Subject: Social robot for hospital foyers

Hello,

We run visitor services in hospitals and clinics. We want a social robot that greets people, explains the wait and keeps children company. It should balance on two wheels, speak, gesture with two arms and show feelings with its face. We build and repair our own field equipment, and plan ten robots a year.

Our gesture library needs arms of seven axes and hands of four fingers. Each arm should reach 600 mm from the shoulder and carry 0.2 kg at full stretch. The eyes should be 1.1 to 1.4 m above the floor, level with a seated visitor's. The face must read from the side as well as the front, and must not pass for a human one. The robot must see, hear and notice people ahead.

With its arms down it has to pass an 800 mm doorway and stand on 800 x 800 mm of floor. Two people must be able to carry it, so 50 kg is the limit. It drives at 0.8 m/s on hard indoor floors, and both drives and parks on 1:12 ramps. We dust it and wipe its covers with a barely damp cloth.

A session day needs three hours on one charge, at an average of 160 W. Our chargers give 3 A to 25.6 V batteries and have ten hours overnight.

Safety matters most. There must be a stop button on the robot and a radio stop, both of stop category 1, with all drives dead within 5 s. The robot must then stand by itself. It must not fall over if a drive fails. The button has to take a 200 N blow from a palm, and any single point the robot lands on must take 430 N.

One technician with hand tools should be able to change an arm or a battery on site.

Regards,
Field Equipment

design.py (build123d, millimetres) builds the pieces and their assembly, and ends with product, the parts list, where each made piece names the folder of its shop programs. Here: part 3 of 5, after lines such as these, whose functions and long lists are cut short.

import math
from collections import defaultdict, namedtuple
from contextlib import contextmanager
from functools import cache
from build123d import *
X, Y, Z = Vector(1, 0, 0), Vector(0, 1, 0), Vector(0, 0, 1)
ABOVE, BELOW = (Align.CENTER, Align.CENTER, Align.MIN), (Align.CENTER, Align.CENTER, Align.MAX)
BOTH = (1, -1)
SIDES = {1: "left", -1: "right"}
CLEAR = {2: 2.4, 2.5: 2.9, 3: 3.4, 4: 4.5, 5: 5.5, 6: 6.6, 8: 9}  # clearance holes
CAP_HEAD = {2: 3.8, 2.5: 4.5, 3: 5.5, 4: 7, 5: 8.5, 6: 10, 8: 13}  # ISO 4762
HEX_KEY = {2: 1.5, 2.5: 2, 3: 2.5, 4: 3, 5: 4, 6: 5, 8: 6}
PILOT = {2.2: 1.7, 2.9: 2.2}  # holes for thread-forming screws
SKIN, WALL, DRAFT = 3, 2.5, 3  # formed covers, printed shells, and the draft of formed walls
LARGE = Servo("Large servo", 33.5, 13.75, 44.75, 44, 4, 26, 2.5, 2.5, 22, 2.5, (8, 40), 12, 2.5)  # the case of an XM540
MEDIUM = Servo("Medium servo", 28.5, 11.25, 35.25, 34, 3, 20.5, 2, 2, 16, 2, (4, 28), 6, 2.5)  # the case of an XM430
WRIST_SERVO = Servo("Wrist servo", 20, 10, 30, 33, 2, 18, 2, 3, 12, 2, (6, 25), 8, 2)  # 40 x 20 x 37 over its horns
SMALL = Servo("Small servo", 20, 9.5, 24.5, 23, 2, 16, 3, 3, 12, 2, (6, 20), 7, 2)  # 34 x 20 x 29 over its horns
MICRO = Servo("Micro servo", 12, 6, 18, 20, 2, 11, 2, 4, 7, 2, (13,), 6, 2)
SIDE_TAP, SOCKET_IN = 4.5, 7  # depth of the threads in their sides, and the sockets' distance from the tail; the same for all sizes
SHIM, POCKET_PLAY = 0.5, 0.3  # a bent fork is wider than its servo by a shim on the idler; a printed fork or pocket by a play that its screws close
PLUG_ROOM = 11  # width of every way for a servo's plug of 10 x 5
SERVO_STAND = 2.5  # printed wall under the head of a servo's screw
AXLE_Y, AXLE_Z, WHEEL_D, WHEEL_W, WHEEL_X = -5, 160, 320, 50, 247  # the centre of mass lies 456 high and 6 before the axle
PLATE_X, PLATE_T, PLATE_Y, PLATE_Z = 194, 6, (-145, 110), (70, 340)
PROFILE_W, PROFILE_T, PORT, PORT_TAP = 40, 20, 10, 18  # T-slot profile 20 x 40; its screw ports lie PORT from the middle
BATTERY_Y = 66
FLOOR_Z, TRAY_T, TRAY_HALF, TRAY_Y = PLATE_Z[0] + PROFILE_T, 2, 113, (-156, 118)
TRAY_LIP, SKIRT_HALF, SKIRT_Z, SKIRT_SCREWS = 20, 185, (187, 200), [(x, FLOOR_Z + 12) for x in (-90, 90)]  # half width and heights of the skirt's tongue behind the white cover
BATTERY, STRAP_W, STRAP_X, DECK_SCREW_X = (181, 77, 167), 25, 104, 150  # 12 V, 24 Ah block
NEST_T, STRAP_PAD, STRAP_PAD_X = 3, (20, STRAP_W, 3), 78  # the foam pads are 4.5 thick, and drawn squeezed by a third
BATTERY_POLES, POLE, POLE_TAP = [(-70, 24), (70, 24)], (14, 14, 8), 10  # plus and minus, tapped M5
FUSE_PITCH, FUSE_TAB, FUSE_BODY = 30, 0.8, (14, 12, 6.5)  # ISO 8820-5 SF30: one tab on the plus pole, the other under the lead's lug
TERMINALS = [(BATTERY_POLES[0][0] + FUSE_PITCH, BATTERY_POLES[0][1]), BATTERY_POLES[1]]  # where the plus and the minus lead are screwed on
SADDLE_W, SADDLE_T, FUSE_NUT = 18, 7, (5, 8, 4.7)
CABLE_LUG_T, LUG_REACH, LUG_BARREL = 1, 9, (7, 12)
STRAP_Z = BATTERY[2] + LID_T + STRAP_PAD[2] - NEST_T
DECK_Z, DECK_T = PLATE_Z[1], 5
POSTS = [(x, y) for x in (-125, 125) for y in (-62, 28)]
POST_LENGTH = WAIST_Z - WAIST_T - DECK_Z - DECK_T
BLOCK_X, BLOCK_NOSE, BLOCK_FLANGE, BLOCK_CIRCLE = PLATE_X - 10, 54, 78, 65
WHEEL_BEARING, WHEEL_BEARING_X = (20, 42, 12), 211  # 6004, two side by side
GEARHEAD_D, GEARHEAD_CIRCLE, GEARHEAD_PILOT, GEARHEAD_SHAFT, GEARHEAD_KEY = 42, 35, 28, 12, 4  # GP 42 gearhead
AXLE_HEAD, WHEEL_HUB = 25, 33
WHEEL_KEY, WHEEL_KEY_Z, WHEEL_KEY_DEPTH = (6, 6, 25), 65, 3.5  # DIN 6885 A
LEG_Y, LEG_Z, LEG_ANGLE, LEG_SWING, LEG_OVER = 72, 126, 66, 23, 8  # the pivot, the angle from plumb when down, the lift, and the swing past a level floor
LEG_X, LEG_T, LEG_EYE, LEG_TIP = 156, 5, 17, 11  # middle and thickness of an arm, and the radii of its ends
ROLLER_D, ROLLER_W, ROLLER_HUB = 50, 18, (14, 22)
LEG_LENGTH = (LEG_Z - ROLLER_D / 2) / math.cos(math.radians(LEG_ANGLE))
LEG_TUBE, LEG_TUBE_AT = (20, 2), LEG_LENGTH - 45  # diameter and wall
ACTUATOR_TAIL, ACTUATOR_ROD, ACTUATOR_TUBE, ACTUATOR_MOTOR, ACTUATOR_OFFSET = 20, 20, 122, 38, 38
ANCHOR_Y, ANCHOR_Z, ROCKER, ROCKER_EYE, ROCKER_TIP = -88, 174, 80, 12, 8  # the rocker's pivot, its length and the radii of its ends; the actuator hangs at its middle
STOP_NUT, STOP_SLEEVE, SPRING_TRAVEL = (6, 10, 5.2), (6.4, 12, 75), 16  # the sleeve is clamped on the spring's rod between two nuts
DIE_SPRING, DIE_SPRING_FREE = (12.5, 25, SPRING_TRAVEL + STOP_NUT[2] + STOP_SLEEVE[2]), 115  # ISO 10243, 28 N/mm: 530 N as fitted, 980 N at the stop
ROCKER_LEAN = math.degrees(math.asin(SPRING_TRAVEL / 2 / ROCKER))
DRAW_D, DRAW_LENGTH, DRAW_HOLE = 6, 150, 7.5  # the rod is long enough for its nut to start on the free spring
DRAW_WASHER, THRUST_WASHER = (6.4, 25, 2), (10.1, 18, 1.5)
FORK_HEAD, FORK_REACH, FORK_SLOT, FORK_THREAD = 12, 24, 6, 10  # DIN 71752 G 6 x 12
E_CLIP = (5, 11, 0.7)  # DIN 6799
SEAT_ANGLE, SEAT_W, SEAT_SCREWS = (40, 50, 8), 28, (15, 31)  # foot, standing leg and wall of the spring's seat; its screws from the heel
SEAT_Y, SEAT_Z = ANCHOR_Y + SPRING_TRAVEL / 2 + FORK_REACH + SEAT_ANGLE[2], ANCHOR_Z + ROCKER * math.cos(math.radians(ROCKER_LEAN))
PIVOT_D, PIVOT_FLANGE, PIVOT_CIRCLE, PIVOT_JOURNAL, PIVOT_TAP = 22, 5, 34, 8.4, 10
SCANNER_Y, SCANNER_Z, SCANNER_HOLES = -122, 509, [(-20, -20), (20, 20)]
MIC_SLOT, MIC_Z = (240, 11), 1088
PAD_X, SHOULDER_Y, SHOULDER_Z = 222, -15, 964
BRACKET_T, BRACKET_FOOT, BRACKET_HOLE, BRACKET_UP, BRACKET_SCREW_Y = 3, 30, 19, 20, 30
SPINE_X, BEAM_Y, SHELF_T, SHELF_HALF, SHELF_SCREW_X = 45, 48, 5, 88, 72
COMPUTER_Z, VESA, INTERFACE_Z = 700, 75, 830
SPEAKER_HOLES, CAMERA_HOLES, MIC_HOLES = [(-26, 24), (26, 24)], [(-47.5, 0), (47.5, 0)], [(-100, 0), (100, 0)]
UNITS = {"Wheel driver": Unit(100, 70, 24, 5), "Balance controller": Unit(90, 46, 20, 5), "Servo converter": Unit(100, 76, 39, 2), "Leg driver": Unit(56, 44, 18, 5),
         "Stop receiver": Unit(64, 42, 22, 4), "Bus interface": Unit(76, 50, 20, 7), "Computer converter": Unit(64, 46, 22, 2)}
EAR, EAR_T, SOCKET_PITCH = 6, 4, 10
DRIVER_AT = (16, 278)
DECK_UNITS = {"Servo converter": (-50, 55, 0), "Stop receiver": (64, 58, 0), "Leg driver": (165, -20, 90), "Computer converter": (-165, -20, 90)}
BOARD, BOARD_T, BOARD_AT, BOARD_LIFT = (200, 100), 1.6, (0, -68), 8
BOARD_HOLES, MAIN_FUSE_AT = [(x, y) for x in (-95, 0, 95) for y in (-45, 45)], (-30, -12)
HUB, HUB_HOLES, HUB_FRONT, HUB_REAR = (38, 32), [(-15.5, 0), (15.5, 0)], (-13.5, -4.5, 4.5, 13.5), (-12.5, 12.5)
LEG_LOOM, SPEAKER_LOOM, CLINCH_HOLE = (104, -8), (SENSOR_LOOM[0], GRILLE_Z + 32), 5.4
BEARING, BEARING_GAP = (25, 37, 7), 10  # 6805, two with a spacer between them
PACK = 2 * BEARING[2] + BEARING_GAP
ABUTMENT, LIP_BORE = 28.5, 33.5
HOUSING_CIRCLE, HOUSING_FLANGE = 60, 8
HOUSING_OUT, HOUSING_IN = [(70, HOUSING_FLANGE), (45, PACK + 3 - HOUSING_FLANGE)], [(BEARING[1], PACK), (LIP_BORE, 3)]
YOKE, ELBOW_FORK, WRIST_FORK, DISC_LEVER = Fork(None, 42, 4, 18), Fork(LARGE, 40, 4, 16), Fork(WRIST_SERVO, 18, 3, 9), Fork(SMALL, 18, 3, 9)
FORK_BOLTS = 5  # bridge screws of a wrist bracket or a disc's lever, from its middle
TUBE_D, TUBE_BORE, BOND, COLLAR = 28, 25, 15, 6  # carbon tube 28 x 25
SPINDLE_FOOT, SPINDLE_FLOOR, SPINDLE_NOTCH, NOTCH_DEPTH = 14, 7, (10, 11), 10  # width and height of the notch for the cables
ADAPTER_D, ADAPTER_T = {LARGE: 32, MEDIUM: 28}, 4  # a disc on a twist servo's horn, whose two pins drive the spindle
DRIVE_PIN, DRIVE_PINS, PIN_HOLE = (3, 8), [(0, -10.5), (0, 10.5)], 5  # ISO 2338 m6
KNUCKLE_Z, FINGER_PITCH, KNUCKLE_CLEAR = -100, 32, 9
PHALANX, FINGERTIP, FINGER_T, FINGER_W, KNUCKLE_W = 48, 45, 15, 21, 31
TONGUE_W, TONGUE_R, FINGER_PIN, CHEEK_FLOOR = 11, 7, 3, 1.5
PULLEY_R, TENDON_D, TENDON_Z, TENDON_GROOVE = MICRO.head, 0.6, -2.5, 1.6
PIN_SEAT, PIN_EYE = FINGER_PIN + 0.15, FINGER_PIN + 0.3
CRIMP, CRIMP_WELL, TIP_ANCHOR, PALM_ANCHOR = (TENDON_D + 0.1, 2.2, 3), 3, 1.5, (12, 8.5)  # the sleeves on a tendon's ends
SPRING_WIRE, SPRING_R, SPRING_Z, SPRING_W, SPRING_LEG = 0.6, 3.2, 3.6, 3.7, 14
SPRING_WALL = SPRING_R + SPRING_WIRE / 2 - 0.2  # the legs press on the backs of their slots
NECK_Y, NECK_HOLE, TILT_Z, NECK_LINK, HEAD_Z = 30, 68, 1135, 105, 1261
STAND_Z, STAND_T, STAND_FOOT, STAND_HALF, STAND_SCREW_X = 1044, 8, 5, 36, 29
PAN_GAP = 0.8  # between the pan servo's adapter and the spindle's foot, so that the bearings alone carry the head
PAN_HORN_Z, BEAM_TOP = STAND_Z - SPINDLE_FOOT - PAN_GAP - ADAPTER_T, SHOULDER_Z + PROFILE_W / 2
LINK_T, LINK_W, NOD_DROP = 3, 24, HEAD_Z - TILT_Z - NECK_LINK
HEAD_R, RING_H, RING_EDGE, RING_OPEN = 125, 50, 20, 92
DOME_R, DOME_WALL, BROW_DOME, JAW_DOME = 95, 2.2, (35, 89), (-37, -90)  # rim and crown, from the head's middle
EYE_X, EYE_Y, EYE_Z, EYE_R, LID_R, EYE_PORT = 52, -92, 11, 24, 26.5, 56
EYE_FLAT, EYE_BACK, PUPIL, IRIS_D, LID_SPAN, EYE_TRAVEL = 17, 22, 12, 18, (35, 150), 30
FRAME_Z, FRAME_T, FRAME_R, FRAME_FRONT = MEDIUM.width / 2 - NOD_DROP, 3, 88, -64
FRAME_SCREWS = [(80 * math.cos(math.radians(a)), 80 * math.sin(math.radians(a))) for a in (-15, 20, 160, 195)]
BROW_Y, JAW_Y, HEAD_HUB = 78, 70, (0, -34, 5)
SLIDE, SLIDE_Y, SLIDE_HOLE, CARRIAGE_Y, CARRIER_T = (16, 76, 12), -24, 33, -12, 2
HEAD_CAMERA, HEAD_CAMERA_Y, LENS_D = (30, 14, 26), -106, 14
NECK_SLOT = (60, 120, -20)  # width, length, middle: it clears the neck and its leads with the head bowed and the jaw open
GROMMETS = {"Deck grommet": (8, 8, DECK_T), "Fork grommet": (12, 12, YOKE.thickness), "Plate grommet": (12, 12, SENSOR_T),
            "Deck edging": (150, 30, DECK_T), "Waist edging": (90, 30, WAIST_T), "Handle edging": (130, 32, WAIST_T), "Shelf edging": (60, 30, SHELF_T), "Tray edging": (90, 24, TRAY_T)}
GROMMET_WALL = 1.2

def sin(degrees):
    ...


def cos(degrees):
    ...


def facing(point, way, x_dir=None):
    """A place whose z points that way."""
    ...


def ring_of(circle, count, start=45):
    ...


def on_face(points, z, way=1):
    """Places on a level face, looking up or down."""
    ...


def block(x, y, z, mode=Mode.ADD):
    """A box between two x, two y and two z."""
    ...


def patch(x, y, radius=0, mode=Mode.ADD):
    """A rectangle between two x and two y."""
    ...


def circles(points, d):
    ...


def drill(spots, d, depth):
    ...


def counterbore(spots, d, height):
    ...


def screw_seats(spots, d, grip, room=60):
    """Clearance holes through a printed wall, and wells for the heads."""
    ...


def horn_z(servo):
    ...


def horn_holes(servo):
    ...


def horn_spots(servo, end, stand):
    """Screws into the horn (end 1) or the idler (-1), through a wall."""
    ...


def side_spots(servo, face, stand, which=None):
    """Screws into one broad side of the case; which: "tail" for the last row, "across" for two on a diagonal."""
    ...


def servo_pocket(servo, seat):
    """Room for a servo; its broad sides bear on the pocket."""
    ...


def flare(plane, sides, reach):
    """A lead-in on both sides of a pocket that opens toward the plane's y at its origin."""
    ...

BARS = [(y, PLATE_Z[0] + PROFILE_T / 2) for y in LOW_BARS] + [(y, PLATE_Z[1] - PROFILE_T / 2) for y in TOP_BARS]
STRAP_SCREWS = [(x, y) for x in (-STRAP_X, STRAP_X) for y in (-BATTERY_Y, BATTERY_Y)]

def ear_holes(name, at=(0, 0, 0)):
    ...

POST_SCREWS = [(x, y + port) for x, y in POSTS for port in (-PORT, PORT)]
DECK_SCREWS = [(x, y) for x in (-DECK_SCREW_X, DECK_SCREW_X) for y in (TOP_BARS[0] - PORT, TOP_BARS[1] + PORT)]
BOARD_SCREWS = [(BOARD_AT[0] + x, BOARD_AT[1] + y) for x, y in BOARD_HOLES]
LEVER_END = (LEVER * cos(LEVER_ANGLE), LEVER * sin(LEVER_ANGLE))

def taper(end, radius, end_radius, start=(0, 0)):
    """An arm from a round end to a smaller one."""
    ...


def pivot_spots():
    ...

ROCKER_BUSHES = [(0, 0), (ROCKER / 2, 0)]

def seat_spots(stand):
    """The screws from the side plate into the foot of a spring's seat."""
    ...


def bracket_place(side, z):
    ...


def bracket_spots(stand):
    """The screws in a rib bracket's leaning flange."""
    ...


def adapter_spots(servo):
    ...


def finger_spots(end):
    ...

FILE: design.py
def make_phalanx():
    """It straddles the knuckle's servo; the tendon crosses inside it."""
    r = FINGER_T / 2
    with BuildPart() as phalanx:
        with BuildSketch():
            SlotCenterPoint((PHALANX / 2, 0), (0, 0), FINGER_T)
        extrude(amount=KNUCKLE_W / 2, both=True)
        with BuildSketch(Plane.XZ) as plan:
            Polygon(*[(x, way * w / 2) for way in BOTH for x, w in ((-r, KNUCKLE_W), (14, KNUCKLE_W), (32, FINGER_W), (PHALANX + r, FINGER_W))[::way]], align=None)
            fillet(plan.vertices().filter_by(lambda corner: 0 < corner.X < PHALANX), 25)
        extrude(amount=r, both=True, mode=Mode.INTERSECT)
        fillet(phalanx.edges().filter_by(lambda edge: abs(edge.center().Z) > FINGER_W / 2 - 0.1 and edge.bounding_box().size.X > 1), 1.8)
        gap = (-horn_z(MICRO) - POCKET_PLAY, horn_z(MICRO))
        block((-r, KNUCKLE_CLEAR + 1), (-r, r), gap, Mode.SUBTRACT)
        flare(Plane((-r, 0, 0), x_dir=Z, z_dir=-Y), gap, r)
        block((PHALANX - TONGUE_R - 0.5, PHALANX + r), (-r, r), (-TONGUE_W / 2 - 0.3, TONGUE_W / 2 + 0.3), Mode.SUBTRACT)
        block((0, PHALANX), (-5.5, 5.5), (-5, 1), Mode.SUBTRACT)  # tendon
        block((PHALANX - SPRING_LEG - 2, PHALANX), (-SPRING_WALL, 0), (0, TONGUE_W / 2), Mode.SUBTRACT)  # spring
        drill(on_face([(PHALANX, 0)], FINGER_W), PIN_SEAT, 2 * FINGER_W)
        for end in BOTH:
            screw_seats(finger_spots(end), 2, CHEEK_FLOOR, 5)
    return phalanx.part


def make_fingertip():
    """Its tongue is the tendon's pulley."""
    r = FINGER_T / 2
    with BuildPart() as tip:
        with BuildSketch():
            with Locations((r + 0.8, 0)):
                Trapezoid(FINGER_T, FINGERTIP - r - 0.8, 88, rotation=-90, align=(Align.CENTER, Align.MIN))
        extrude(amount=FINGER_W / 2 - 0.5, both=True)
        fillet(tip.edges().filter_by(lambda edge: edge.center().X > r + 2), 5)
        Cylinder(TONGUE_R, TONGUE_W)
        block((0, r + 2), (-TONGUE_R + 0.5, TONGUE_R - 0.5), (-TONGUE_W / 2, TONGUE_W / 2))
        drill(on_face([(0, 0)], FINGER_W), PIN_EYE, 2 * FINGER_W)
        block((-r, 4), (-r, r), (SPRING_Z - SPRING_W / 2 - 0.4, TONGUE_W / 2 + 1), Mode.SUBTRACT)  # spring
        block((0, SPRING_LEG + 2), (-SPRING_WALL, 0), (SPRING_Z - SPRING_W / 2 - 0.4, SPRING_Z + SPRING_W / 2 + 0.4), Mode.SUBTRACT)
        with BuildSketch(Plane.XY.offset(TENDON_Z)):  # the tendon's groove and the well for its crimp
            Circle(r + 0.2)
            Circle(PULLEY_R, mode=Mode.SUBTRACT)
        extrude(amount=TENDON_GROOVE / 2, both=True, mode=Mode.SUBTRACT)
        counterbore([facing((PULLEY_R, -TIP_ANCHOR, TENDON_Z), -Y)], CRIMP_WELL, r)
    return tip.part


def make_finger_spring(bend):
    with BuildPart() as spring:
        Cylinder(SPRING_R + SPRING_WIRE / 2 - 0.02, SPRING_W)
        Cylinder(SPRING_R - SPRING_WIRE / 2, SPRING_W, mode=Mode.SUBTRACT)
        with Locations(*[Rot(0, 0, bend * (way > 0)) * facing((0, -SPRING_R, way * (SPRING_W / 2 - SPRING_WIRE / 2 - 0.05)), X * way) for way in BOTH]):
            Cylinder(SPRING_WIRE / 2, SPRING_LEG, align=ABOVE)
    return spring.part


# ================================================================ Neck
PAN_SEAT = facing((0, NECK_Y, PAN_HORN_Z - horn_z(MEDIUM)), Z, -Y)
STAND_SCREWS = [(x, SHOULDER_Y + y) for x in (-STAND_SCREW_X, STAND_SCREW_X) for y in (-BEAM_Y, BEAM_Y)]
NECK_SCREWS = [(x, NECK_Y + y) for x, y in ring_of(HOUSING_CIRCLE, 6, 0) if abs(y) > 1]
TILT_SEAT = facing((0, 0, 0), X, -Z)


def make_neck_stand():
    """It bridges the shoulder beams, and holds the pan servo under the neck's bearings.."""
    wall = MEDIUM.width / 2 + 6
    with BuildPart() as stand:
        block((-STAND_HALF, STAND_HALF), (SHOULDER_Y - BEAM_Y - PROFILE_T / 2 + 1, SHOULDER_Y + BEAM_Y + PROFILE_T / 2), (BEAM_TOP, BEAM_TOP + STAND_FOOT))
        with BuildSketch(Plane.YZ):
            Polygon((SHOULDER_Y - BEAM_Y - 8, BEAM_TOP), (SHOULDER_Y + BEAM_Y + 10, BEAM_TOP), (NECK_Y + 32, STAND_Z - STAND_T), (NECK_Y + 32, STAND_Z), (NECK_Y - 34, STAND_Z), (SHOULDER_Y - BEAM_Y - 8, BEAM_TOP + 10), align=None)
        extrude(amount=wall, both=True)
        block((-MEDIUM.width / 2 - POCKET_PLAY, MEDIUM.width / 2), (-100, 100), (BEAM_TOP + 3 - PAN_GAP, STAND_Z - STAND_T), Mode.SUBTRACT)
        block((-9, 9), (NECK_Y - 70, NECK_Y), (BEAM_TOP, STAND_Z), Mode.SUBTRACT)
        with BuildSketch(Plane.XY.offset(STAND_Z)):
            with Locations((0, NECK_Y)):
                Circle(HOUSING_OUT[0][0] / 2)
            patch((-9, 9), (NECK_Y - 70, NECK_Y), mode=Mode.SUBTRACT)
        extrude(amount=-STAND_T)
        drill(on_face([(0, NECK_Y)], STAND_Z), LIP_BORE, STAND_T)
        drill(on_face([(0, NECK_Y)], STAND_Z - 2), 50, STAND_Z - 2 - PAN_HORN_Z)  # room for the coil of cable
        drill(on_face(NECK_SCREWS, STAND_Z), 5, STAND_T + 2)
        drill(on_face(STAND_SCREWS, BEAM_TOP + STAND_FOOT), CLEAR[5], STAND_FOOT)
        counterbore(on_face(STAND_SCREWS, STAND_Z - STAND_T), CAP_HEAD[5] + 0.7, STAND_T)
        for face in BOTH:
            screw_seats([PAN_SEAT * spot for spot in side_spots(MEDIUM, face, SERVO_STAND, "across")], 2.5, SERVO_STAND, 10)
    return stand.part


def make_neck_yoke():
    """Bonded over the pan spindle; the tilt servo stands in its pocket, with its axis at the origin."""
    foot, seat, top, side = STAND_Z + PACK - TILT_Z, -MEDIUM.tail, -15, MEDIUM.height / 2 + POCKET_PLAY
    with BuildPart() as yoke:
        with BuildSketch(Plane.XZ):
            Polygon((TUBE_BORE / 2 + 0.05, foot), (ABUTMENT / 2, foot), (ABUTMENT / 2, foot + 4), (18, foot + 4), (26, seat - 6), (26, -20), (22, top), (0, top), (0, seat - 2), (9, seat - 2), (9, foot + BOND + 0.5),
                    (TUBE_BORE / 2 + 0.05, foot + BOND + 0.5), align=None)
        revolve(axis=Axis.Z)
        gap = (-MEDIUM.width / 2 - POCKET_PLAY, MEDIUM.width / 2)
        block((-side, side), gap, (seat, 0), Mode.SUBTRACT)
        flare(Plane((0, 0, top), x_dir=Y, z_dir=X), gap, side)
        block((-40, 40), (-PLUG_ROOM / 2, PLUG_ROOM / 2), (seat + 2, 0), Mode.SUBTRACT)
        for way in BOTH:
            block((way * side, way * 40), (-30, 30), (-20, 0), Mode.SUBTRACT)
            screw_seats([TILT_SEAT * spot for spot in side_spots(MEDIUM, way, SERVO_STAND, "tail")], 2.5, SERVO_STAND)
        block((0, 40), (-PLUG_ROOM / 2, PLUG_ROOM / 2), (foot + BOND + 0.5, seat - 3), Mode.SUBTRACT)  # cable way
    return yoke.part


def make_neck_link():
    with BuildPart() as link:
        with BuildSketch():
            SlotCenterPoint((NECK_LINK / 2, 0), (0, 0), LINK_W)
            circles([(end + x, y) for end in (0, NECK_LINK) for x, y in horn_holes(MEDIUM)], CLEAR[2])
            with Locations((NECK_LINK / 2, 0)):
                SlotOverall(NECK_LINK / 2, 8, mode=Mode.SUBTRACT)
        extrude(amount=LINK_T)
    return link.part


# ================================================================ Head: from its middle, looking toward -y
NOD_SEAT = facing((0, 0, -NOD_DROP), X, Y)

DISC_SEATS = {1: facing((0, BROW_Y, FRAME_Z + FRAME_T + SMALL.width / 2), X, Y), -1: facing((0, JAW_Y, FRAME_Z - SMALL.width / 2), X, -Y)}
SLIDE_SCREWS = [(way * EYE_X, SLIDE_Y + y) for way in BOTH for y in (-SLIDE_HOLE, SLIDE_HOLE)]
HEAD_HUB_SCREWS = [(HEAD_HUB[0] + x, HEAD_HUB[1] + y) for x, y in HUB_HOLES]
HEAD_CAMERA_SCREWS = on_face([(-9, HEAD_CAMERA_Y), (9, HEAD_CAMERA_Y)], -HEAD_CAMERA[2] / 2 - SERVO_STAND, -1)


def frame_spots():
    """The screws through the head frame into the nod servo, and into the servos of the upper and the lower disc."""
    return [NOD_SEAT * spot for spot in side_spots(MEDIUM, 1, FRAME_T)], *[[DISC_SEATS[way] * spot for spot in side_spots(SMALL, -1, FRAME_T)] for way in BOTH]


def make_head_frame():
    nod, brow, jaw = frame_spots()
    with BuildPart() as frame:
        with BuildSketch():
            Circle(FRAME_R)
            patch((-FRAME_R, FRAME_R), (FRAME_FRONT, 40), mode=Mode.INTERSECT)
            patch((-SMALL.height / 2, SMALL.height / 2), (0, BROW_Y + SMALL.tail), 3)
            circles([tuple(spot.position)[:2] for spot in nod], CLEAR[2.5])
            circles([tuple(spot.position)[:2] for spot in brow + jaw] + SLIDE_SCREWS, CLEAR[2])
            circles(FRAME_SCREWS, CLEAR[3])
            circles(HEAD_HUB_SCREWS, 2)
            circles([(way * 31, y) for way in BOTH for y in (-10, 22)], 14)
            for way in BOTH:
                patch((way * EYE_X - 3.5, way * EYE_X + 3.5), (CARRIAGE_Y - EYE_TRAVEL - 9, CARRIAGE_Y + 9), 1.5, Mode.SUBTRACT)
        extrude(amount=FRAME_T)
    return frame.part


def eye_ports(d, y):
    """Troughs in which the eyes slide, open to the top."""
    with BuildSketch(Plane.XZ.offset(-y)) as ports:
        with Locations(*[(way * EYE_X, EYE_Z + d) for way in BOTH]):
            SlotCenterToCenter(2 * d, d, rotation=90)
    extrude(ports.sketch, amount=HEAD_R, mode=Mode.SUBTRACT)


def ring_body(inset):
    with BuildPart() as ring:
        with BuildSketch(Plane.XZ) as half:
            patch((RING_OPEN - inset, HEAD_R - inset), (inset - RING_H / 2, RING_H / 2 - inset))
            fillet(half.vertices().group_by(Axis.X)[-1], RING_EDGE - inset)
        revolve(axis=Axis.Z)
    return ring.part


def make_middle_disc():
    floor = -HEAD_CAMERA[2] / 2
    with BuildPart() as room:
        add(ring_body(WALL))
        eye_ports(EYE_PORT + 2 * WALL, -40)
        block((-25, 25), (-HEAD_R, -RING_OPEN + 10), (-RING_H, floor), Mode.SUBTRACT)
    with BuildPart() as disc:
        add(ring_body(0))
        add(room.part, mode=Mode.SUBTRACT)
        with BuildSketch(Plane.XY.offset(FRAME_Z)):  # lugs for the frame
            for x, y in FRAME_SCREWS:
                SlotCenterPoint((1.15 * x, 1.15 * y), (x, y), 10)
        extrude(amount=-RING_H / 2 - FRAME_Z + 1)
        drill(on_face(FRAME_SCREWS, FRAME_Z), PILOT[2.9], 12)
        eye_ports(EYE_PORT, -40)
        block((-22, 22), (RING_OPEN - 10, BROW_Y + SMALL.tail + 3), (0, RING_H), Mode.SUBTRACT)
        drill([facing((0, -HEAD_R, 0), -Y)], LENS_D + 1, 10)
        screw_seats(HEAD_CAMERA_SCREWS, 2, SERVO_STAND)
    return disc.part


def dome_body(rim, crown, inset):
    way = math.copysign(1, crown)
    with BuildPart() as dome:
        with BuildSketch(Plane.XZ) as half:
            height, edge = abs(crown - rim), DOME_R + 3
            radius = (edge**2 + height**2) / (2 * height)
            with Locations((0, crown - way * radius)):
                Circle(radius - inset)
            patch((0, HEAD_R), (rim + way * inset, crown + way), mode=Mode.INTERSECT)
            fillet(half.vertices().sort_by(Axis.X)[-1], 4 - inset)
        revolve(axis=Axis.Z)
    return dome.part


def lever_place(way):
    """The bracket on the upper (1) or lower (-1) disc's servo."""
    return facing(DISC_SEATS[way].position + Z * way * DISC_LEVER.reach, -Z * way, X)


def dome_spots(way):
    return [lever_place(way) * spot for spot in on_face([(-FORK_BOLTS, 0), (FORK_BOLTS, 0)], -5, -1)]


def dome(way, rim, crown):
    """An outer disc, with its boss for the lever."""
    y, z = lever_place(way).position.Y, lever_place(way).position.Z
    with BuildPart() as room:
        add(dome_body(rim, crown, DOME_WALL))
        with Locations((0, 0, rim)):
            Cylinder(DOME_R - 12, 2 * DOME_WALL + 2)
        block((-12, 12), (y - 7, HEAD_R), (-HEAD_R, HEAD_R), Mode.SUBTRACT)
    with BuildPart() as disc:
        add(dome_body(rim, crown, 0))
        add(room.part, mode=Mode.SUBTRACT)
        block((-12, 12), (y - 7, y + 7), (z, rim + way))
        screw_seats(dome_spots(way), 2.5, 5)
        if way > 0:
            counterbore([facing((side * EYE_X, -50, EYE_Z), -Y) for side in BOTH], 2 * LID_R + 7, HEAD_R)
        else:
            with BuildSketch():
                with Locations((0, NECK_SLOT[2])):
                    RectangleRounded(*NECK_SLOT[:2], 12)
            extrude(amount=-HEAD_R, mode=Mode.SUBTRACT)
    return disc


def make_upper_disc():
    return dome(1, *BROW_DOME).part


def make_lower_disc():
    return dome(-1, *JAW_DOME).part


# ---- Eyes: from the middle of the ball
EYE_ROLL_SEAT = facing((0, EYE_BACK + horn_z(MICRO), 0), -Y, X)
BLINK_SEAT = facing((0, 0, 0), X, -Z)
CARRIER_Z = -MICRO.width / 2 - CARRIER_T
CARRIAGE_HOLES = [(0, CARRIAGE_Y - EYE_Y + y) for y in (-4, 4)]


def make_eye_carrier():
    y = EYE_ROLL_SEAT.position.Y
    with BuildPart() as carrier:
        with BuildSketch() as outline:
            patch((-5, MICRO.tail), (y - MICRO.height / 2, y + MICRO.height / 2))
            patch((-5, 5), (y, CARRIAGE_Y - EYE_Y + 9))
            fillet(outline.vertices(), 2)
            circles(CARRIAGE_HOLES + [tuple((EYE_ROLL_SEAT * spot).position)[:2] for spot in side_spots(MICRO, -1, 0)], CLEAR[2])
        extrude(amount=CARRIER_T)
    return carrier.part


def make_eyeball():
    """It turns on the roll servo's horn and holds the lid's servo; its screws are reached through the pupil."""
    with BuildPart() as ball:
        Sphere(EYE_R)
        block((-EYE_FLAT, EYE_FLAT), (-EYE_R + 2.5, EYE_BACK), (-EYE_R, EYE_R), Mode.INTERSECT)
        servo_pocket(MICRO, BLINK_SEAT)
        servo_pocket(MICRO, Pos(0, -POCKET_PLAY, 0) * BLINK_SEAT)
        block((-EYE_R, EYE_R), (-MICRO.width / 2 - POCKET_PLAY, MICRO.width / 2), (-MICRO.head, EYE_R), Mode.SUBTRACT)
        block((-3, 3), (-2, EYE_R), (-EYE_R, 0.5 - MICRO.tail), Mode.SUBTRACT)  # for the lead and its plug
        drill([facing((0, -EYE_R, 0), -Y)], PUPIL, EYE_R + EYE_BACK - SERVO_STAND)
        drill([EYE_ROLL_SEAT * spot for spot in horn_spots(MICRO, 1, SERVO_STAND)], CLEAR[2], SERVO_STAND)
        screw_seats([BLINK_SEAT * spot for spot in side_spots(MICRO, 1, SERVO_STAND)], 2, SERVO_STAND)
    return ball.part


def make_iris():
    """It plugs the pupil and completes the ball."""
    with BuildPart() as iris:
        Sphere(EYE_R)
        split(bisect_by=Plane.XZ.offset(EYE_R - 2.5))
        with Locations(facing((0, -EYE_R + 2, 0), Y)):
            Cylinder(PUPIL / 2 - 0.15, 6, align=ABOVE)
        with Locations(facing((0, 0, 0), -Y)):
            Cylinder(IRIS_D / 2, EYE_R + 1, align=ABOVE, mode=Mode.INTERSECT)
    return iris.part


def make_eyelid():
    with BuildPart() as room:
        Sphere(EYE_R + 0.7)
        with BuildSketch(Plane.YZ):
            Polygon((0, 0), *[(-60 * cos(a), 60 * sin(a)) for a in (LID_SPAN[1], 230, 310, LID_SPAN[0])], align=None)
        extrude(amount=EYE_R, both=True)
        block((-EYE_FLAT - 0.5, EYE_FLAT + 0.5), (-60, 60), (-60, 60), Mode.INTERSECT)
    with BuildPart() as lid:
        Sphere(LID_R, rotation=(0, 90, 0))
        add(room.part, mode=Mode.SUBTRACT)
        for end in BOTH:
            face = horn_z(MICRO) + POCKET_PLAY * (end < 0)
            with Locations(facing((end * face, 0, 0), X * end)):
                Cylinder(MICRO.horn / 2, EYE_FLAT + 1 - face, align=ABOVE)
            screw_seats([BLINK_SEAT * spot for spot in horn_spots(MICRO, end, EYE_FLAT + 2 - horn_z(MICRO))], 2, EYE_FLAT + 2 - horn_z(MICRO))
    return lid.part


def make_eye_slide():
    """A motorised slide; it hangs under the frame, whose underside is z = 0."""
    with BuildPart() as slide:
        Box(*SLIDE, align=BELOW)
        block((-3.05, 3.05), (CARRIAGE_Y - SLIDE_Y - EYE_TRAVEL - 8, CARRIAGE_Y - SLIDE_Y + 8), (-3, 0), Mode.SUBTRACT)
        block((-6.05, 6.05), (CARRIAGE_Y - SLIDE_Y - EYE_TRAVEL - 8, CARRIAGE_Y - SLIDE_Y + 8), (-8.05, -2.95), Mode.SUBTRACT)
        drill(on_face([(0, -SLIDE_HOLE), (0, SLIDE_HOLE)], 0), 2, SIDE_TAP)
    return slide.part


CARRIAGE_TOP = EYE_Z + CARRIER_Z - FRAME_Z


def make_eye_carriage():
    with BuildPart() as carriage:
        block((-6, 6), (-8, 8), (-8, -3))
        block((-3, 3), (-8, 8), (-3, CARRIAGE_TOP))
        drill(on_face([(0, -4), (0, 4)], CARRIAGE_TOP), 2, 5)
    return carriage.part


# ================================================================ Boards and bought electrics
def bare_board(size, holes, d, peg=None):
    with BuildPart() as board:
        with BuildSketch():
            RectangleRounded(*size, 2)
            circles(holes, d)
            if peg:
                circles([peg], 2.4)
        extrude(amount=BOARD_T)
    return board


def make_power_board():
    return bare_board(BOARD, BOARD_HOLES, 3.2, MAIN_FUSE_AT).part


def make_servo_hub():
    return bare_board(HUB, HUB_HOLES, 2.2).part


def unit_socket(name, k):
    unit = UNITS[name]
    return Vector((k - (unit.sockets - 1) / 2) * SOCKET_PITCH, 0, unit.height)


def make_unit(name):
    """A cased module on a foot with two ears; its keyed sockets face up."""
    unit = UNITS[name]
    with BuildPart() as module:
        with BuildSketch():
            RectangleRounded(unit.length + 4 * EAR, unit.width, 4)
            circles(ear_holes(name), CLEAR[4])
        extrude(amount=EAR_T)
        with BuildSketch():
            RectangleRounded(unit.length, unit.width, 4)
        extrude(amount=unit.height)
        with Locations(*[unit_socket(name, k) for k in range(unit.sockets)]):
            Box(8, 12, 5, align=BELOW, mode=Mode.SUBTRACT)
    return module.part


def cased(size, corner, holes, d, depth=6):
    """A case on z = 0 with tapped holes in its back."""
    with BuildSketch() as outline:
        RectangleRounded(*size[:2], corner)
    extrude(outline.sketch, amount=size[2])
    drill(on_face(holes, 0, -1), d, depth)


def make_battery():
    with BuildPart() as battery:
        Box(*BATTERY, align=ABOVE)
        fillet(battery.edges().filter_by(Axis.Z), 5)
        with Locations(*on_face(BATTERY_POLES, BATTERY[2])):
            Box(*POLE, align=ABOVE)
        drill(on_face(BATTERY_POLES, BATTERY[2] + POLE[2]), 5, POLE_TAP)
    return battery.part


def make_pole_fuse():
    """Its tabs lie on z = 0, the first on the origin; the element in its body is the only way from one to the other."""
    with BuildPart() as fuse:
        with BuildSketch():
            SlotCenterPoint((FUSE_PITCH / 2, 0), (0, 0), FUSE_BODY[1] - 1)
            circles([(0, 0), (FUSE_PITCH, 0)], CLEAR[5])
        extrude(amount=FUSE_TAB)
        with Locations((FUSE_PITCH / 2, 0, FUSE_TAB / 2)):
            Box(*FUSE_BODY)
    return fuse.part


def make_cable_lug():
    """A ring for M5, with its barrel bent upright."""
    with BuildPart() as lug:
        with BuildSketch():
            taper((0, LUG_REACH), 5, LUG_BARREL[0] / 2)
            circles([(0, 0)], 5.3)
        extrude(amount=CABLE_LUG_T)
        with Locations((0, LUG_REACH)):
            Cylinder(LUG_BARREL[0] / 2, LUG_BARREL[1], align=ABOVE)
        drill(on_face([(0, LUG_REACH)], LUG_BARREL[1]), CORE, LUG_BARREL[1] / 2)
    return lug.part


COMPUTER, COMPUTER_SOCKETS, COMPUTER_SOCKET_Z = (117, 112, 51), range(-35, 36, 10), 24


def make_computer():
    with BuildPart() as computer:
        cased(COMPUTER, 12, ring_of(VESA / cos(45), 4), 4)
        for x in COMPUTER_SOCKETS:
            block((x - 3, x + 3), (COMPUTER[1] / 2 - 8, COMPUTER[1] / 2), (COMPUTER_SOCKET_Z - 6, COMPUTER_SOCKET_Z + 6), Mode.SUBTRACT)
    return computer.part


def make_loudspeaker():
    with BuildPart() as speaker:
        cased((64, 64, 60), 8, SPEAKER_HOLES, 3)
        with Locations((0, 0, 60)):
            Cone(10, 27, 9, align=BELOW, mode=Mode.SUBTRACT)
    return speaker.part


def make_depth_camera():
    with BuildPart() as camera:
        cased((180, 34, 54), 12, CAMERA_HOLES, 3)
        drill(on_face([(-38, 0), (10, 0), (38, 0)], 54), 14, 2)
    return camera.part


def make_microphone_bar():
    with BuildPart() as bar:
        cased((MIC_SLOT[0] - 4, MIC_SLOT[1] - 1, 36), 3, MIC_HOLES, 3)
        drill(on_face([(x, 0) for x in (-105, -35, 35, 105)], 36), 4, 2)
    return bar.part


def make_laser_scanner():
    with BuildPart() as scanner:
        cased((50, 50, 37), 5, SCANNER_HOLES, 3)
        Cylinder(20, 70, align=ABOVE)
        chamfer(scanner.edges().sort_by(Axis.Z)[-1], 2)
    return scanner.part


def make_head_camera():
    with BuildPart() as camera:
        Box(*HEAD_CAMERA)
        with Locations(facing((0, 0, 0), -Y)):
            Cylinder(LENS_D / 2, HEAD_R + HEAD_CAMERA_Y - 1, align=ABOVE)
        drill(on_face([(-9, 0), (9, 0)], -HEAD_CAMERA[2] / 2, -1), 2, SIDE_TAP)
    return camera.part


FITTING_DEPTH = 40


def make_panel_fitting(kind):
    """A 22 mm switch or socket; z = 0 is the outside of the panel."""
    with BuildPart() as fitting:
        Cylinder(11, 12, align=BELOW)
        Cylinder(9.5, FITTING_DEPTH, align=BELOW)
        Cylinder(15, 6, align=ABOVE)
        if kind == "stop":
            Cylinder(9, 16, align=ABOVE)
            with Locations((0, 0, 16)):
                Cylinder(20, 12, align=ABOVE)
            fillet(fitting.edges().sort_by(Axis.Z)[-1], 8)
        elif kind == "isolator":
            Box(8, 28, 20, align=ABOVE)
        else:
            drill(on_face(ring_of(9, 3), 6), 3, 10)
    return fitting.part


def make_panel_nut():
    with BuildPart() as nut:
        with BuildSketch():
            RegularPolygon(13.5, 6, major_radius=False)
            Circle(11, mode=Mode.SUBTRACT)
        extrude(amount=5)
    return nut.part


# ================================================================ Standard parts
def make_screw(d, length):
    """ISO 4762."""
    with BuildPart() as screw:
        Cylinder(CAP_HEAD[d] / 2, d, align=ABOVE)
        Cylinder(d / 2, length, align=BELOW)
        hex_socket(HEX_KEY[d], d, 0.55 * d)
    return screw.part


def hex_socket(across, top, depth):
    with BuildSketch(Plane.XY.offset(top)) as socket:
        RegularPolygon(across / 2, 6, major_radius=False)
    extrude(socket.sketch, amount=-depth, mode=Mode.SUBTRACT)


def make_button_screw(d, length):
    """ISO 7380."""
    with BuildPart() as screw:
        with BuildSketch(Plane.XZ):
            with BuildLine():
                Polyline((0.4 * d, 0.55 * d), (0, 0.55 * d), (0, -length), (d / 2, -length), (d / 2, 0), (0.94 * d, 0), (0.94 * d, 0.08 * d))
                RadiusArc((0.94 * d, 0.08 * d), (0.4 * d, 0.55 * d), -1.2 * d)
            make_face()
        revolve(axis=Axis.Z)
        hex_socket(0.62 * d, 0.55 * d, 0.35 * d)
    return screw.part


def make_sunk_screw(d, length):
    """ISO 10642."""
    with BuildPart() as screw:
        Cone(d / 2, 1.12 * d, 0.62 * d, align=BELOW)
        Cylinder(d / 2, length, align=BELOW)
        hex_socket(0.64 * d, 0, 0.4 * d)
    return screw.part


def make_tapping_screw(d, length):
    with BuildPart() as screw:
        Cylinder(0.95 * d, 0.83 * d, align=ABOVE)
        fillet(screw.edges().sort_by(Axis.Z)[-1], 0.33 * d)
        with Locations((0, 0, 0.83 * d)):
            Box(d, d / 5, d / 2, align=BELOW, mode=Mode.SUBTRACT)
            Box(d / 5, d, d / 2, align=BELOW, mode=Mode.SUBTRACT)
        Cylinder(d / 2, length - 0.8 * d, align=BELOW)
        with Locations((0, 0, -length)):
            Cone(0.1 * d, d / 2, 0.8 * d, align=ABOVE)
    return screw.part


def make_set_screw(d, length):
    with BuildPart() as screw:
        Cylinder(d / 2, length, align=BELOW)
        hex_socket(d / 2, 0, d / 2)
    return screw.part


def make_ring(bore, outside, width, align=ABOVE):
    """Washers, spacers, inserts, pins and the rings of bearings."""
    with BuildPart() as ring:
        Cylinder(outside / 2, width, align=align)
        if bore:
            Cylinder(bore / 2, width, align=align, mode=Mode.SUBTRACT)
    return ring.part


def make_bearing_ring(sizes, outer):
    bore, outside, width = sizes
    parting = bore + 0.32 * (outside - bore)
    return make_ring(parting + 0.04, outside, width) if outer else make_ring(bore, parting, width)


def make_key(sizes):
    """DIN 6885 A, lying on z = 0 along y."""
    with BuildPart() as key:
        with BuildSketch():
            SlotOverall(sizes[2], sizes[0], rotation=90)
        extrude(amount=sizes[1])
    return key.part


def make_standoff(length):
    """A hexagon post with an M4 stud below and an M4 thread above."""
    with BuildPart() as post:
        with BuildSketch():
            RegularPolygon(3.5, 6, major_radius=False)
        extrude(amount=length)
        Cylinder(2, 6, align=BELOW)
        drill(on_face([(0, 0)], length), 4, 10)
    return post.part


def make_nut(d, across, height):
    """ISO 4032."""
    with BuildPart() as nut:
        with BuildSketch():
            RegularPolygon(across / 2, 6, major_radius=False)
            Circle(d / 2, mode=Mode.SUBTRACT)
        extrude(amount=height)
    return nut.part


def make_lock_nut():
    """ISO 7040, M6."""
    with BuildPart() as nut:
        add(make_nut(6, 10, 5.2))
        add(make_ring(6, 9, 7))
    return nut.part


def make_e_clip():
    groove, outside, thickness = E_CLIP
    with BuildPart() as clip:
        with BuildSketch():
            Circle(outside / 2)
            Circle(groove / 2, mode=Mode.SUBTRACT)
            patch((0, outside), (-0.4 * groove, 0.4 * groove), mode=Mode.SUBTRACT)
        extrude(amount=thickness)
    return clip.part


def make_clinch_nut():
    """M4; its body stands on the sheet at z = 0."""
    with BuildPart() as nut:
        Cylinder(3.95, 2, align=ABOVE)
        Cylinder(CLINCH_HOLE / 2, 0.9, align=BELOW)
        Cylinder(2, 6, mode=Mode.SUBTRACT)
    return nut.part


def make_grommet(name):
    """For a plate on z = 0."""
    length, width, plate = GROMMETS[name]
    with BuildPart() as grommet:
        for grow, z, height, mode in ((0, 0, plate, Mode.ADD), (0.9, -GROMMET_WALL, GROMMET_WALL, Mode.ADD), (0.9, plate, GROMMET_WALL, Mode.ADD), (-GROMMET_WALL, -plate, 3 * plate, Mode.SUBTRACT)):
            with BuildSketch(Plane.XY.offset(z)):
                SlotOverall(length + 2 * grow, width + 2 * grow) if length > width else Circle(width / 2 + grow)
            extrude(amount=height, mode=mode)
    return grommet.part


def make_slot_nut(d):
    """For slot 6; z = 0 is the profile's face, and the slot runs along y."""
    with BuildPart() as nut:
        with BuildSketch(Plane.XZ):
            Polygon((-2.9, -0.6), (-2.9, -1.8), (-5, -1.8), (-5, -3.1), (-2.9, -5.2), (2.9, -5.2), (5, -3.1), (5, -1.8), (2.9, -1.8), (2.9, -0.6), align=None)
        extrude(amount=5, both=True)
        drill([Pos()], d, 6)
    return nut.part


# ================================================================ Putting it together, in order
places, bodies, steps = defaultdict(list), defaultdict(list), [[]]
joins, joints, stops, loops, couples, drives, springs, cables, tools = [], [], [], [], [], [], [], [], []
HERE = Pos()


def aim(frame, way):
    return (frame * Pos(way)).position - frame.position


def place(piece, at, body):
    places[piece].append(at)
    bodies[body].append(name := f"{piece}-{len(places[piece])}")
    return name


def step(names, frame, way, travel):
    """They come from that way in the frame; a list of ways is a path from their place outward."""
    move = {"path": [aim(frame, leg) for leg in way]} if isinstance(way, list) else {"from": aim(frame, way), "travel": travel}
    steps[-1].append({"put": names, **(move if steps[-1] else {})})


def put(piece, at, body, way=Z, travel=80, frame=None):
    step([name := place(piece, at, body)], frame or at, way, travel)
    return name


def fasten(piece, spots, body, frame=HERE, travel=80):
    """Screws, nuts or inserts, each along its own axis."""
    ways = defaultdict(list)
    for spot in spots:
        ways[tuple(round(v, 4) + 0 for v in aim(frame * spot, Z))].append(place(piece, frame * spot, body))
    for way, names in ways.items():
        step(names, HERE, Vector(way), travel)
    return [name for names in ways.values() for name in names]


@contextmanager
def bench(name, frame, way, travel=150):
    """What is put on inside is built aside, and then fitted as one."""
    steps.append([])
    yield
    group = steps.pop()
    steps[-1].append({"group": name, "steps": group})
    step(["@" + name], frame, way, travel) if len(steps[-1]) > 1 else steps[-1].append({"put": ["@" + name]})


def join(kind, *pairs):
    joins.extend([a, b, kind] for a, b in pairs)


def hinge(name, on, moves, frame, axis, limits=None, now=0):
    """Lists a joint at the frame's origin, and gives the frame of what it moves."""
    joints.append({"name": name, "type": "hinge", "on": on, "moves": moves, "at": frame.position, "axis": aim(frame, axis), **({"range": [limit - now for limit in limits]} if limits else {})})
    return frame * Location((0, 0, 0), axis, now)


# Rated torque, which is a fifth of the stall torque, and stall torque in N m; unloaded degrees a second
RATING = {LARGE: (2.1, 10.6, 180), MEDIUM: (0.8, 4.1, 275), WRIST_SERVO: (0.58, 2.9, 500), SMALL: (0.2, 1, 390), MICRO: (0.08, 0.4, 500)}


def put_servo(servo, joint, speed, case, output, way, travel=80):
    """case and output: the place and the body of each."""
    names, (rated, peak, unloaded) = [place(f"{servo.name} case", *case), place(f"{servo.name} output", *output)], RATING[servo]
    step(names, case[0], way, travel)
    drives.append({"joint": joint, "by": names, "rated": rated, "peak": peak, "speed": min(speed, unloaded * (1 - rated / peak))})


def put_bearing(size, at, inner_body, outer_body, way=Z):
    names = [place(f"Bearing {size} inner ring", at, inner_body), place(f"Bearing {size} outer ring", at, outer_body)]
    step(names, at, way, 80)
    return names


def put_bearing_pack(at, inner_body, outer_body):
    """Two 6805 along z, with both spacers between them."""
    first = put_bearing(6805, at, inner_body, outer_body)
    put("Inner spacer", at * Pos(0, 0, BEARING[2]), inner_body)
    put("Outer spacer", at * Pos(0, 0, BEARING[2]), outer_body)
    return first, put_bearing(6805, at * Pos(0, 0, PACK - BEARING[2]), inner_body, outer_body)


def put_unit(name, at, screw="Screw M4x10", nuts=False, way=Z):
    put(name, at, "frame", way)
    fasten(screw, on_face(ear_holes(name), EAR_T), "frame", at)
    if nuts:
        fasten("Nut M4", on_face(ear_holes(name), -TRAY_T, -1), "frame", at, 40)


def put_panel_fitting(name, at):
    put(name, at, "frame")
    fasten("Panel nut", [facing((0, 0, -SKIN), -Z)], "frame", at)


def put_clinch_nuts(spots, sheet, frame=HERE):
    join("press", *[(nut, sheet) for nut in fasten("Clinch nut M4", spots, "frame", frame, 10)])


def put_inserts(spots, piece):
    join("press", *[(insert, piece) for insert in fasten("Insert M4", spots, "frame")])  # melted in


def put_adapter(servo, foot, body, gap=0):
    """foot: the place of the spindle that it drives."""
    at = foot * Pos(0, 0, -gap - ADAPTER_T)
    with bench(f"{body} adapter", at, Z, 40):
        adapter = put(f"{servo.name.split()[0]} horn adapter", at, body)
        join("press", *[(pin, adapter) for pin in fasten("Drive pin", on_face(DRIVE_PINS, 0), body, at, 20)])
    fasten(f"Sunk screw M{servo.horn_screw}x6", adapter_spots(servo), body, at)


def put_spindle(foot, inner_body, outer_body):
    """Its bearings are pressed on while it stands on the bench, away from its servo."""
    spindle = put("Twist spindle", foot, inner_body)
    join("press", *[(inner, spindle) for inner, _ in put_bearing_pack(foot * Pos(0, 0, SPINDLE_FOOT), inner_body, outer_body)])
    return spindle


def put_slot_nuts(d, spots, middle, way):
    """They slide in from the nearer end of a profile that lies along that way; a sprung ball keeps each in its place."""
    for spot in sorted(spots, key=lambda spot: abs((spot.position - middle).dot(way))):
        put(f"Slot nut M{d}", spot, "frame", way * math.copysign(1, (spot.position - middle).dot(way)), 220, HERE)


def put_cross_bar(y, z, screws):
    with bench(f"bar at {y} {z:g}", HERE, Z, 80):
        put("Cross bar", facing((0, y, z), X, Y), "frame")
        put_slot_nuts(5, [facing((*at, z + PROFILE_T / 2), Z, Y) for at in screws if at[1] * y > 0], Vector(), X)


def half_turn(side):
    return Rot(0, 0, 90 - 90 * side)


def axle_frame(side, x):
    return Pos(0, AXLE_Y, 0) * half_turn(side) * facing((x, 0, AXLE_Z), X, -Z)


def leg_frame(side, lift=0):
    """On the pivot, in the plane of the crank; x runs to the rollers, and z outward."""
    return half_turn(side) * facing((LEG_X, LEG_Y, LEG_Z), X, Y) * Rot(0, 0, LEG_ANGLE + lift - 90)


def rocker_frame(side):
    """On the rocker's pivot; x runs up to its tip, and z outward."""
    return half_turn(side) * facing((LEG_X, ANCHOR_Y, ANCHOR_Z), X, Z) * Rot(0, 0, -ROCKER_LEAN)


def actuator_frame(side, lift=0):
    """On the actuator's tail eye, looking at the lever; also gives its length from eye to eye."""
    tail, pin = rocker_frame(side) * Pos(*ROCKER_BUSHES[1]), leg_frame(side, lift) * Pos(*LEVER_END)
    return facing(tail.position, X * side, pin.position - tail.position), (pin.position - tail.position).length


def stroke(lift):
    """How far an actuator draws in to lift its leg so much."""
    return round(actuator_frame(1)[1] - actuator_frame(1, lift)[1], 1)


def driver_place(side):
    return half_turn(side) * facing((PLATE_X, *DRIVER_AT), -X, -Y)


def deck_place(name):
    x, y, angle = DECK_UNITS[name]
    return Pos(x, y, DECK_Z + DECK_T) * Rot(0, 0, angle)


CONTROLLER_PLACE, BOARD_PLACE = Pos(0, 0, FLOOR_Z + TRAY_T), Pos(*BOARD_AT, DECK_Z + DECK_T + BOARD_LIFT)
LEGS = {1: "rear leg", -1: "front leg"}


def build_wheel_drive(side):
    wheel = f"{SIDES[side]} wheel"
    hinge(wheel, "frame", wheel, Pos(side * WHEEL_X, AXLE_Y, AXLE_Z), X)
    face = axle_frame(side, BLOCK_X - PLATE_T)
    with bench(f"{wheel} bearings", face, -Z, 100):
        put("Bearing block", axle_frame(side, BLOCK_X), "frame")
        rings = [put_bearing(6004, axle_frame(side, WHEEL_BEARING_X + k * WHEEL_BEARING[2]), wheel, "frame", -Z) for k in (1, 0)]
        put("Bearing sleeve", axle_frame(side, BLOCK_X), "frame", -Z)
        axle = put("Axle", axle_frame(side, WHEEL_BEARING_X - AXLE_HEAD), wheel, -Z, 100)
        join("press", *[(inner, axle) for inner, _ in rings])  # k5; the outer rings slide into H7 and are shut in
    with bench(f"{wheel} motor", face, [Z * -25, X * -300]):
        motor = [place("Wheel motor", face, "frame"), place("Wheel motor shaft", face, wheel)]
        step(motor, face, Z, 0)
        put("Motor plate", face, "frame")
        fasten("Sunk screw M4x12", on_face(ring_of(GEARHEAD_CIRCLE, 4, 0), PLATE_T), "frame", face)
    fasten("Screw M5x22", on_face(ring_of(BLOCK_CIRCLE, 4), 0), "frame", axle_frame(side, PLATE_X + PLATE_T))
    drives.append({"joint": wheel, "by": motor, "rated": 3.7, "peak": 11.3, "speed": 360, "brake": True})  # 0.03 N m/A x 26 x 0.81 at 6 A, and at the 18 A that the driver is set to; the brake holds 7.8
    return axle


def put_pivot(side, y, z):
    at = facing((side * (PLATE_X + PLATE_T + PIVOT_FLANGE), y, z), X * -side, Y * -side)
    put("Leg pivot", at, "frame", -Z)
    fasten("Sunk screw M5x12", pivot_spots(), "frame", at)


def put_clevis_screw(at, body):
    fasten("Clevis screw", on_face([(0, 0)], -ACTUATOR_ROD / 2, -1), body, at, 50)
    put("Nut M8", at * Pos(0, 0, ACTUATOR_ROD / 2), body, [Z * 14, Y * 60])


def build_rocker(side):
    """The spring draws the fork head against the seat; on a landing the rod is pulled through the seat until the stop nut meets it."""
    rocker, rod, at = f"{LEGS[side]} rocker", f"{LEGS[side]} draw rod", rocker_frame(side)
    eye, seat = at * Pos(ROCKER, 0, 0) * Rot(0, 0, ROCKER_LEAN - 90), half_turn(side) * facing((PLATE_X, SEAT_Y, SEAT_Z), -Z, -Y)
    foot = eye * facing((FORK_REACH + SEAT_ANGLE[2], 0, 0), X)
    top = foot * Pos(0, 0, DIE_SPRING[2])
    hinge(rod, rocker, rod, eye, Z, (-2 * ROCKER_LEAN - 1, 1))
    loops.append({"between": [rod, "frame"], "type": "slot", "at": (foot * Pos(0, 0, -SEAT_ANGLE[2] / 2)).position, "axis": X, "along": aim(foot, Z)})
    with bench(rocker, at, Y, 80):
        plate = put("Leg rocker", at, rocker)
        join("press", *[(bush, plate) for bush in fasten("Leg bush", on_face(ROCKER_BUSHES, LEG_T / 2), rocker, at)])
    put_pivot(side, side * ANCHOR_Y, ANCHOR_Z)
    put("Thrust washer", at * Pos(0, 0, -PIVOT_JOURNAL / 2), "frame", -Z, 30)
    fasten("Pivot washer", on_face([(0, 0)], -PIVOT_JOURNAL / 2, -1), "frame", at, 30)
    fasten("Button screw M5x10", on_face([(0, 0)], -PIVOT_JOURNAL / 2 - 1.2, -1), "frame", at, 30)
    put_clevis_screw(actuator_frame(side)[0], f"{LEGS[side]} actuator")
    with bench(f"{LEGS[side]} spring", HERE, Z):
        bracket, head = put("Spring seat", seat, "frame"), put("Fork head", eye, rod, -X)
        join("glue", (put("Draw rod", eye * facing((FORK_REACH - FORK_THREAD + DRAW_LENGTH, 0, 0), X), rod), head))  # thread locker
        nut = put("Nut M6", foot * Pos(0, 0, SPRING_TRAVEL), rod, Z, DRAW_LENGTH)
        put("Stop sleeve", top * Pos(0, 0, -STOP_SLEEVE[2]), rod, Z, DRAW_LENGTH)
        spring = put("Leg spring", foot, rod, Z, DRAW_LENGTH)
        put("Draw washer", top, rod)
        put("Lock nut M6", top * Pos(0, 0, DRAW_WASHER[2]), rod)
    fasten("Screw M5x16", seat_spots(PLATE_T), "frame", seat)
    pin = eye * facing((0, 0, -FORK_HEAD / 2), -Z, -Y)
    put("Fork pin", pin, rod, Z, 30)
    put("Pin clip", pin * Pos(0, 0, -FORK_HEAD - SHIM - E_CLIP[2]), rod, -X, 30)
    stops.extend({"joint": rocker, "at": angle, "between": [piece, bracket]} for angle, piece in ((0, head), (2 * ROCKER_LEAN, nut)))
    springs.append({"copy": spring, "from": ["frame", foot.position], "to": [rod, top.position]})


def build_leg(side):
    leg, crank, (tail, length) = LEGS[side], leg_frame(side), actuator_frame(side)
    case, rod, far, clevis = f"{leg} actuator", f"{leg} rod", crank * Pos(0, 0, -2 * LEG_X), tail * Pos(length, 0, 0)
    hinge(f"{leg} rocker", "frame", f"{leg} rocker", rocker_frame(side), Z, (0, 2 * ROCKER_LEAN))
    hinge(f"{leg} pivot", "frame", leg, crank, Z, (-LEG_OVER - 0.5, LEG_SWING + 7))
    hinge(case, f"{leg} rocker", case, tail, Z, (-2 * ROCKER_LEAN - 3, 3))
    joints.append({"name": leg, "type": "slide", "on": case, "moves": rod, "at": clevis.position, "axis": aim(tail, -X), "range": [stroke(-LEG_OVER), stroke(LEG_SWING)]})
    loops.append({"between": [rod, leg], "at": clevis.position, "axis": X})
    with bench(leg, HERE, Y * side, 150):
        tube = put("Leg tube", crank * Pos(LEG_TUBE_AT, 0, -LEG_X), leg)
        plates = [put("Leg crank", crank, leg), put("Leg arm", far, leg, -Z)]
        join("weld", *[(plate, tube) for plate in plates])  # TIG fillets all round, in a jig
        join("press", (put("Leg bush", crank * Pos(*LEVER_END, LEG_T / 2), leg), plates[0]))
        for plate, way, at in zip(plates, BOTH, (crank, far)):
            face, roller = at * facing((0, 0, way * LEG_T / 2), Z * way, X), f"{leg} {SIDES[way * side]} roller"
            join("press", (put("Leg bush", face, leg), plate))
            middle = face * Pos(LEG_LENGTH, 0, ROLLER_HUB[1] / 2)
            hinge(roller, leg, roller, middle, Z * way * side)
            step([place("Leg roller hub", middle, leg), place("Leg roller", middle, roller)], middle, Z, 40)
            fasten("Button screw M8x35", [Pos(0, 0, ROLLER_HUB[1] / 2)], leg, middle)
            fasten("Nut M8", on_face([(LEG_LENGTH, 0)], -LEG_T, -1), leg, face, 30)
    for way in BOTH:
        put_pivot(way, side * LEG_Y, LEG_Z)
    step(actuator := [place("Leg actuator", tail, case), place("Leg actuator rod", clevis, rod)], HERE, [Z * 25, X * -side * 60, Z * 200], 0)
    put_clevis_screw(clevis, rod)
    build_rocker(side)
    drives.append({"joint": leg, "by": actuator, "rated": 500, "peak": 750, "speed": 20, "brake": True})  # the brake is its self-locking screw


def skirt_place(end):
    return facing((0, TRAY_Y[end > 0] - end * TRAY_T, 0), Y * end, X * -end)


LUG_SEATS = [Pos(*TERMINALS[0], POLE[2] + FUSE_TAB), Pos(*TERMINALS[1], POLE[2])]


def battery_top(end):
    return Pos(0, end * BATTERY_Y, FLOOR_Z + TRAY_T + BATTERY[2]) * half_turn(-end)

def put_battery(end):
    """It comes in from the front (end -1) or the rear, over the tray's lip."""
    at, way = Pos(0, end * BATTERY_Y, FLOOR_Z + TRAY_T), [Z * (TRAY_LIP + 2), Y * end * 200]
    fasten("Battery nest", [half_turn(side) for side in BOTH], "frame", at, 30)
    with bench(f"battery {end}", HERE, way):
        put("Battery", at * half_turn(-end), "frame")
        top = battery_top(end)
        put("Fuse saddle", top * Pos(*BATTERY_POLES[0]), "frame")
        put("Nut M5", top * Pos(*TERMINALS[0], POLE[2] - FUSE_NUT[2]), "frame")
        put("Pole fuse", top * Pos(*BATTERY_POLES[0], POLE[2]), "frame")
        fasten("Cable lug", LUG_SEATS, "frame", top)
        fasten("Screw M5x8", [Pos(*BATTERY_POLES[0], POLE[2] + FUSE_TAB), *[seat * Pos(0, 0, CABLE_LUG_T) for seat in LUG_SEATS]], "frame", top)
        put("Battery lid", top, "frame")
    at *= Pos(0, 0, NEST_T)
    with bench(f"strap {end}", HERE, way):
        strap = put("Battery strap", at, "frame")
        join("glue", *[(put("Strap pad", at * Pos(x, 0, STRAP_Z), "frame", -Z, 20), strap) for x in (-STRAP_PAD_X, STRAP_PAD_X)])
    fasten("Screw M5x12", on_face([(-STRAP_X, 0), (STRAP_X, 0)], TRAY_T), "frame", at, 30)
    put("Skirt", skirt_place(end), "frame")
    fasten("Button screw M4x8", on_face(SKIRT_SCREWS, TRAY_T), "frame", skirt_place(end))


def build_chassis():
    plates = {side: Plane.YZ.location * Pos(0, 0, PLATE_X if side > 0 else -PLATE_X - PLATE_T) for side in BOTH}
    bar_screws = lambda bars, side: [facing((side * (PLATE_X + PLATE_T), y + port, z), X * side) for y, z in bars for port in (-PORT, PORT)]
    put("Side plate", plates[-1], "frame")
    for y, z in BARS[:2]:
        put_cross_bar(y, z, STRAP_SCREWS)
    put("Side plate", plates[1], "frame")
    fasten("Screw M6x20", bar_screws(BARS[:2], 1) + bar_screws(BARS[:2], -1), "frame")
    with bench("battery tray", HERE, Z, 300):
        tray = put("Battery tray", Pos(0, 0, FLOOR_Z), "frame")
        put_clinch_nuts([skirt_place(end) * spot for end in BOTH for spot in on_face(SKIRT_SCREWS, -TRAY_T, -1)], tray)
        put_unit("Balance controller", CONTROLLER_PLACE, nuts=True)
    axles = {side: build_wheel_drive(side) for side in BOTH}
    for side in BOTH:
        build_leg(side)
    for side in BOTH:
        put_unit("Wheel driver", driver_place(side), way=Y)
    for y, z in BARS[2:]:
        put_cross_bar(y, z, DECK_SCREWS)
    fasten("Screw M6x20", bar_screws(BARS[2:], 1) + bar_screws(BARS[2:], -1), "frame")
    with bench("main deck", HERE, Z):
        put("Main deck", Pos(0, 0, DECK_Z), "frame")
        fasten("Deck grommet", [half_turn(side) * Pos(*LEG_LOOM, DECK_Z) for side in BOTH], "frame")
        put("Deck edging", Pos(0, 0, DECK_Z), "frame")
        for x, y in POSTS:
            put("Post", facing((x, y, DECK_Z + DECK_T + POST_LENGTH / 2), Z, Y), "frame")
        fasten("Screw M6x20", on_face(POST_SCREWS, DECK_Z, -1), "frame")
        fasten("Board spacer", on_face(BOARD_SCREWS, DECK_Z + DECK_T), "frame")
        put("Power board", BOARD_PLACE, "frame")
        fasten("Screw M3x14", on_face(BOARD_HOLES, BOARD_T), "frame", BOARD_PLACE)
        for name in DECK_UNITS:
            put_unit(name, deck_place(name), "Screw M4x8")
    fasten("Screw M5x10", on_face(DECK_SCREWS, DECK_Z + DECK_T), "frame", travel=250)
    for end in BOTH:
        put_battery(end)
    for side in BOTH:
        wheel, hub = f"{SIDES[side]} wheel", axle_frame(side, WHEEL_BEARING_X + 2 * WHEEL_BEARING[2])
        put("Wheel key", axle_frame(side, WHEEL_BEARING_X - AXLE_HEAD) * facing((WHEEL_BEARING[0] / 2 - WHEEL_KEY_DEPTH, 0, WHEEL_KEY_Z), X, Y), wheel)
        step([place("Wheel", hub, wheel), place("Tyre", axle_frame(side, WHEEL_X), wheel)], hub, Z, 80)
        put("Wheel washer", hub * Pos(0, 0, WHEEL_HUB), wheel)
        join("glue", (*fasten("Button screw M8x16", [Pos(0, 0, WHEEL_HUB + 2)], wheel, hub), axles[side]))  # thread locker


def put_rib_bracket(side, z, lift=0):
    at, holes = bracket_place(side, z), [(-BRACKET_HOLE, y) for y in (-BEAM_Y, BEAM_Y)]
    if lift:
        fasten("Bracket spacer", on_face(holes, -lift), "frame", at)
    with bench(f"{SIDES[side]} bracket at {z:g}", HERE, Z, 80):
        put_clinch_nuts([spot * Rot(180, 0, 0) for spot in bracket_spots(-BRACKET_T)], put("Rib bracket", at, "frame"), at)
    fasten(f"Screw M5x{8 + lift}", on_face(holes, BRACKET_T), "frame", at)


def panel_place(at, y):
    return facing((at[0], y, at[1]), Y, X)
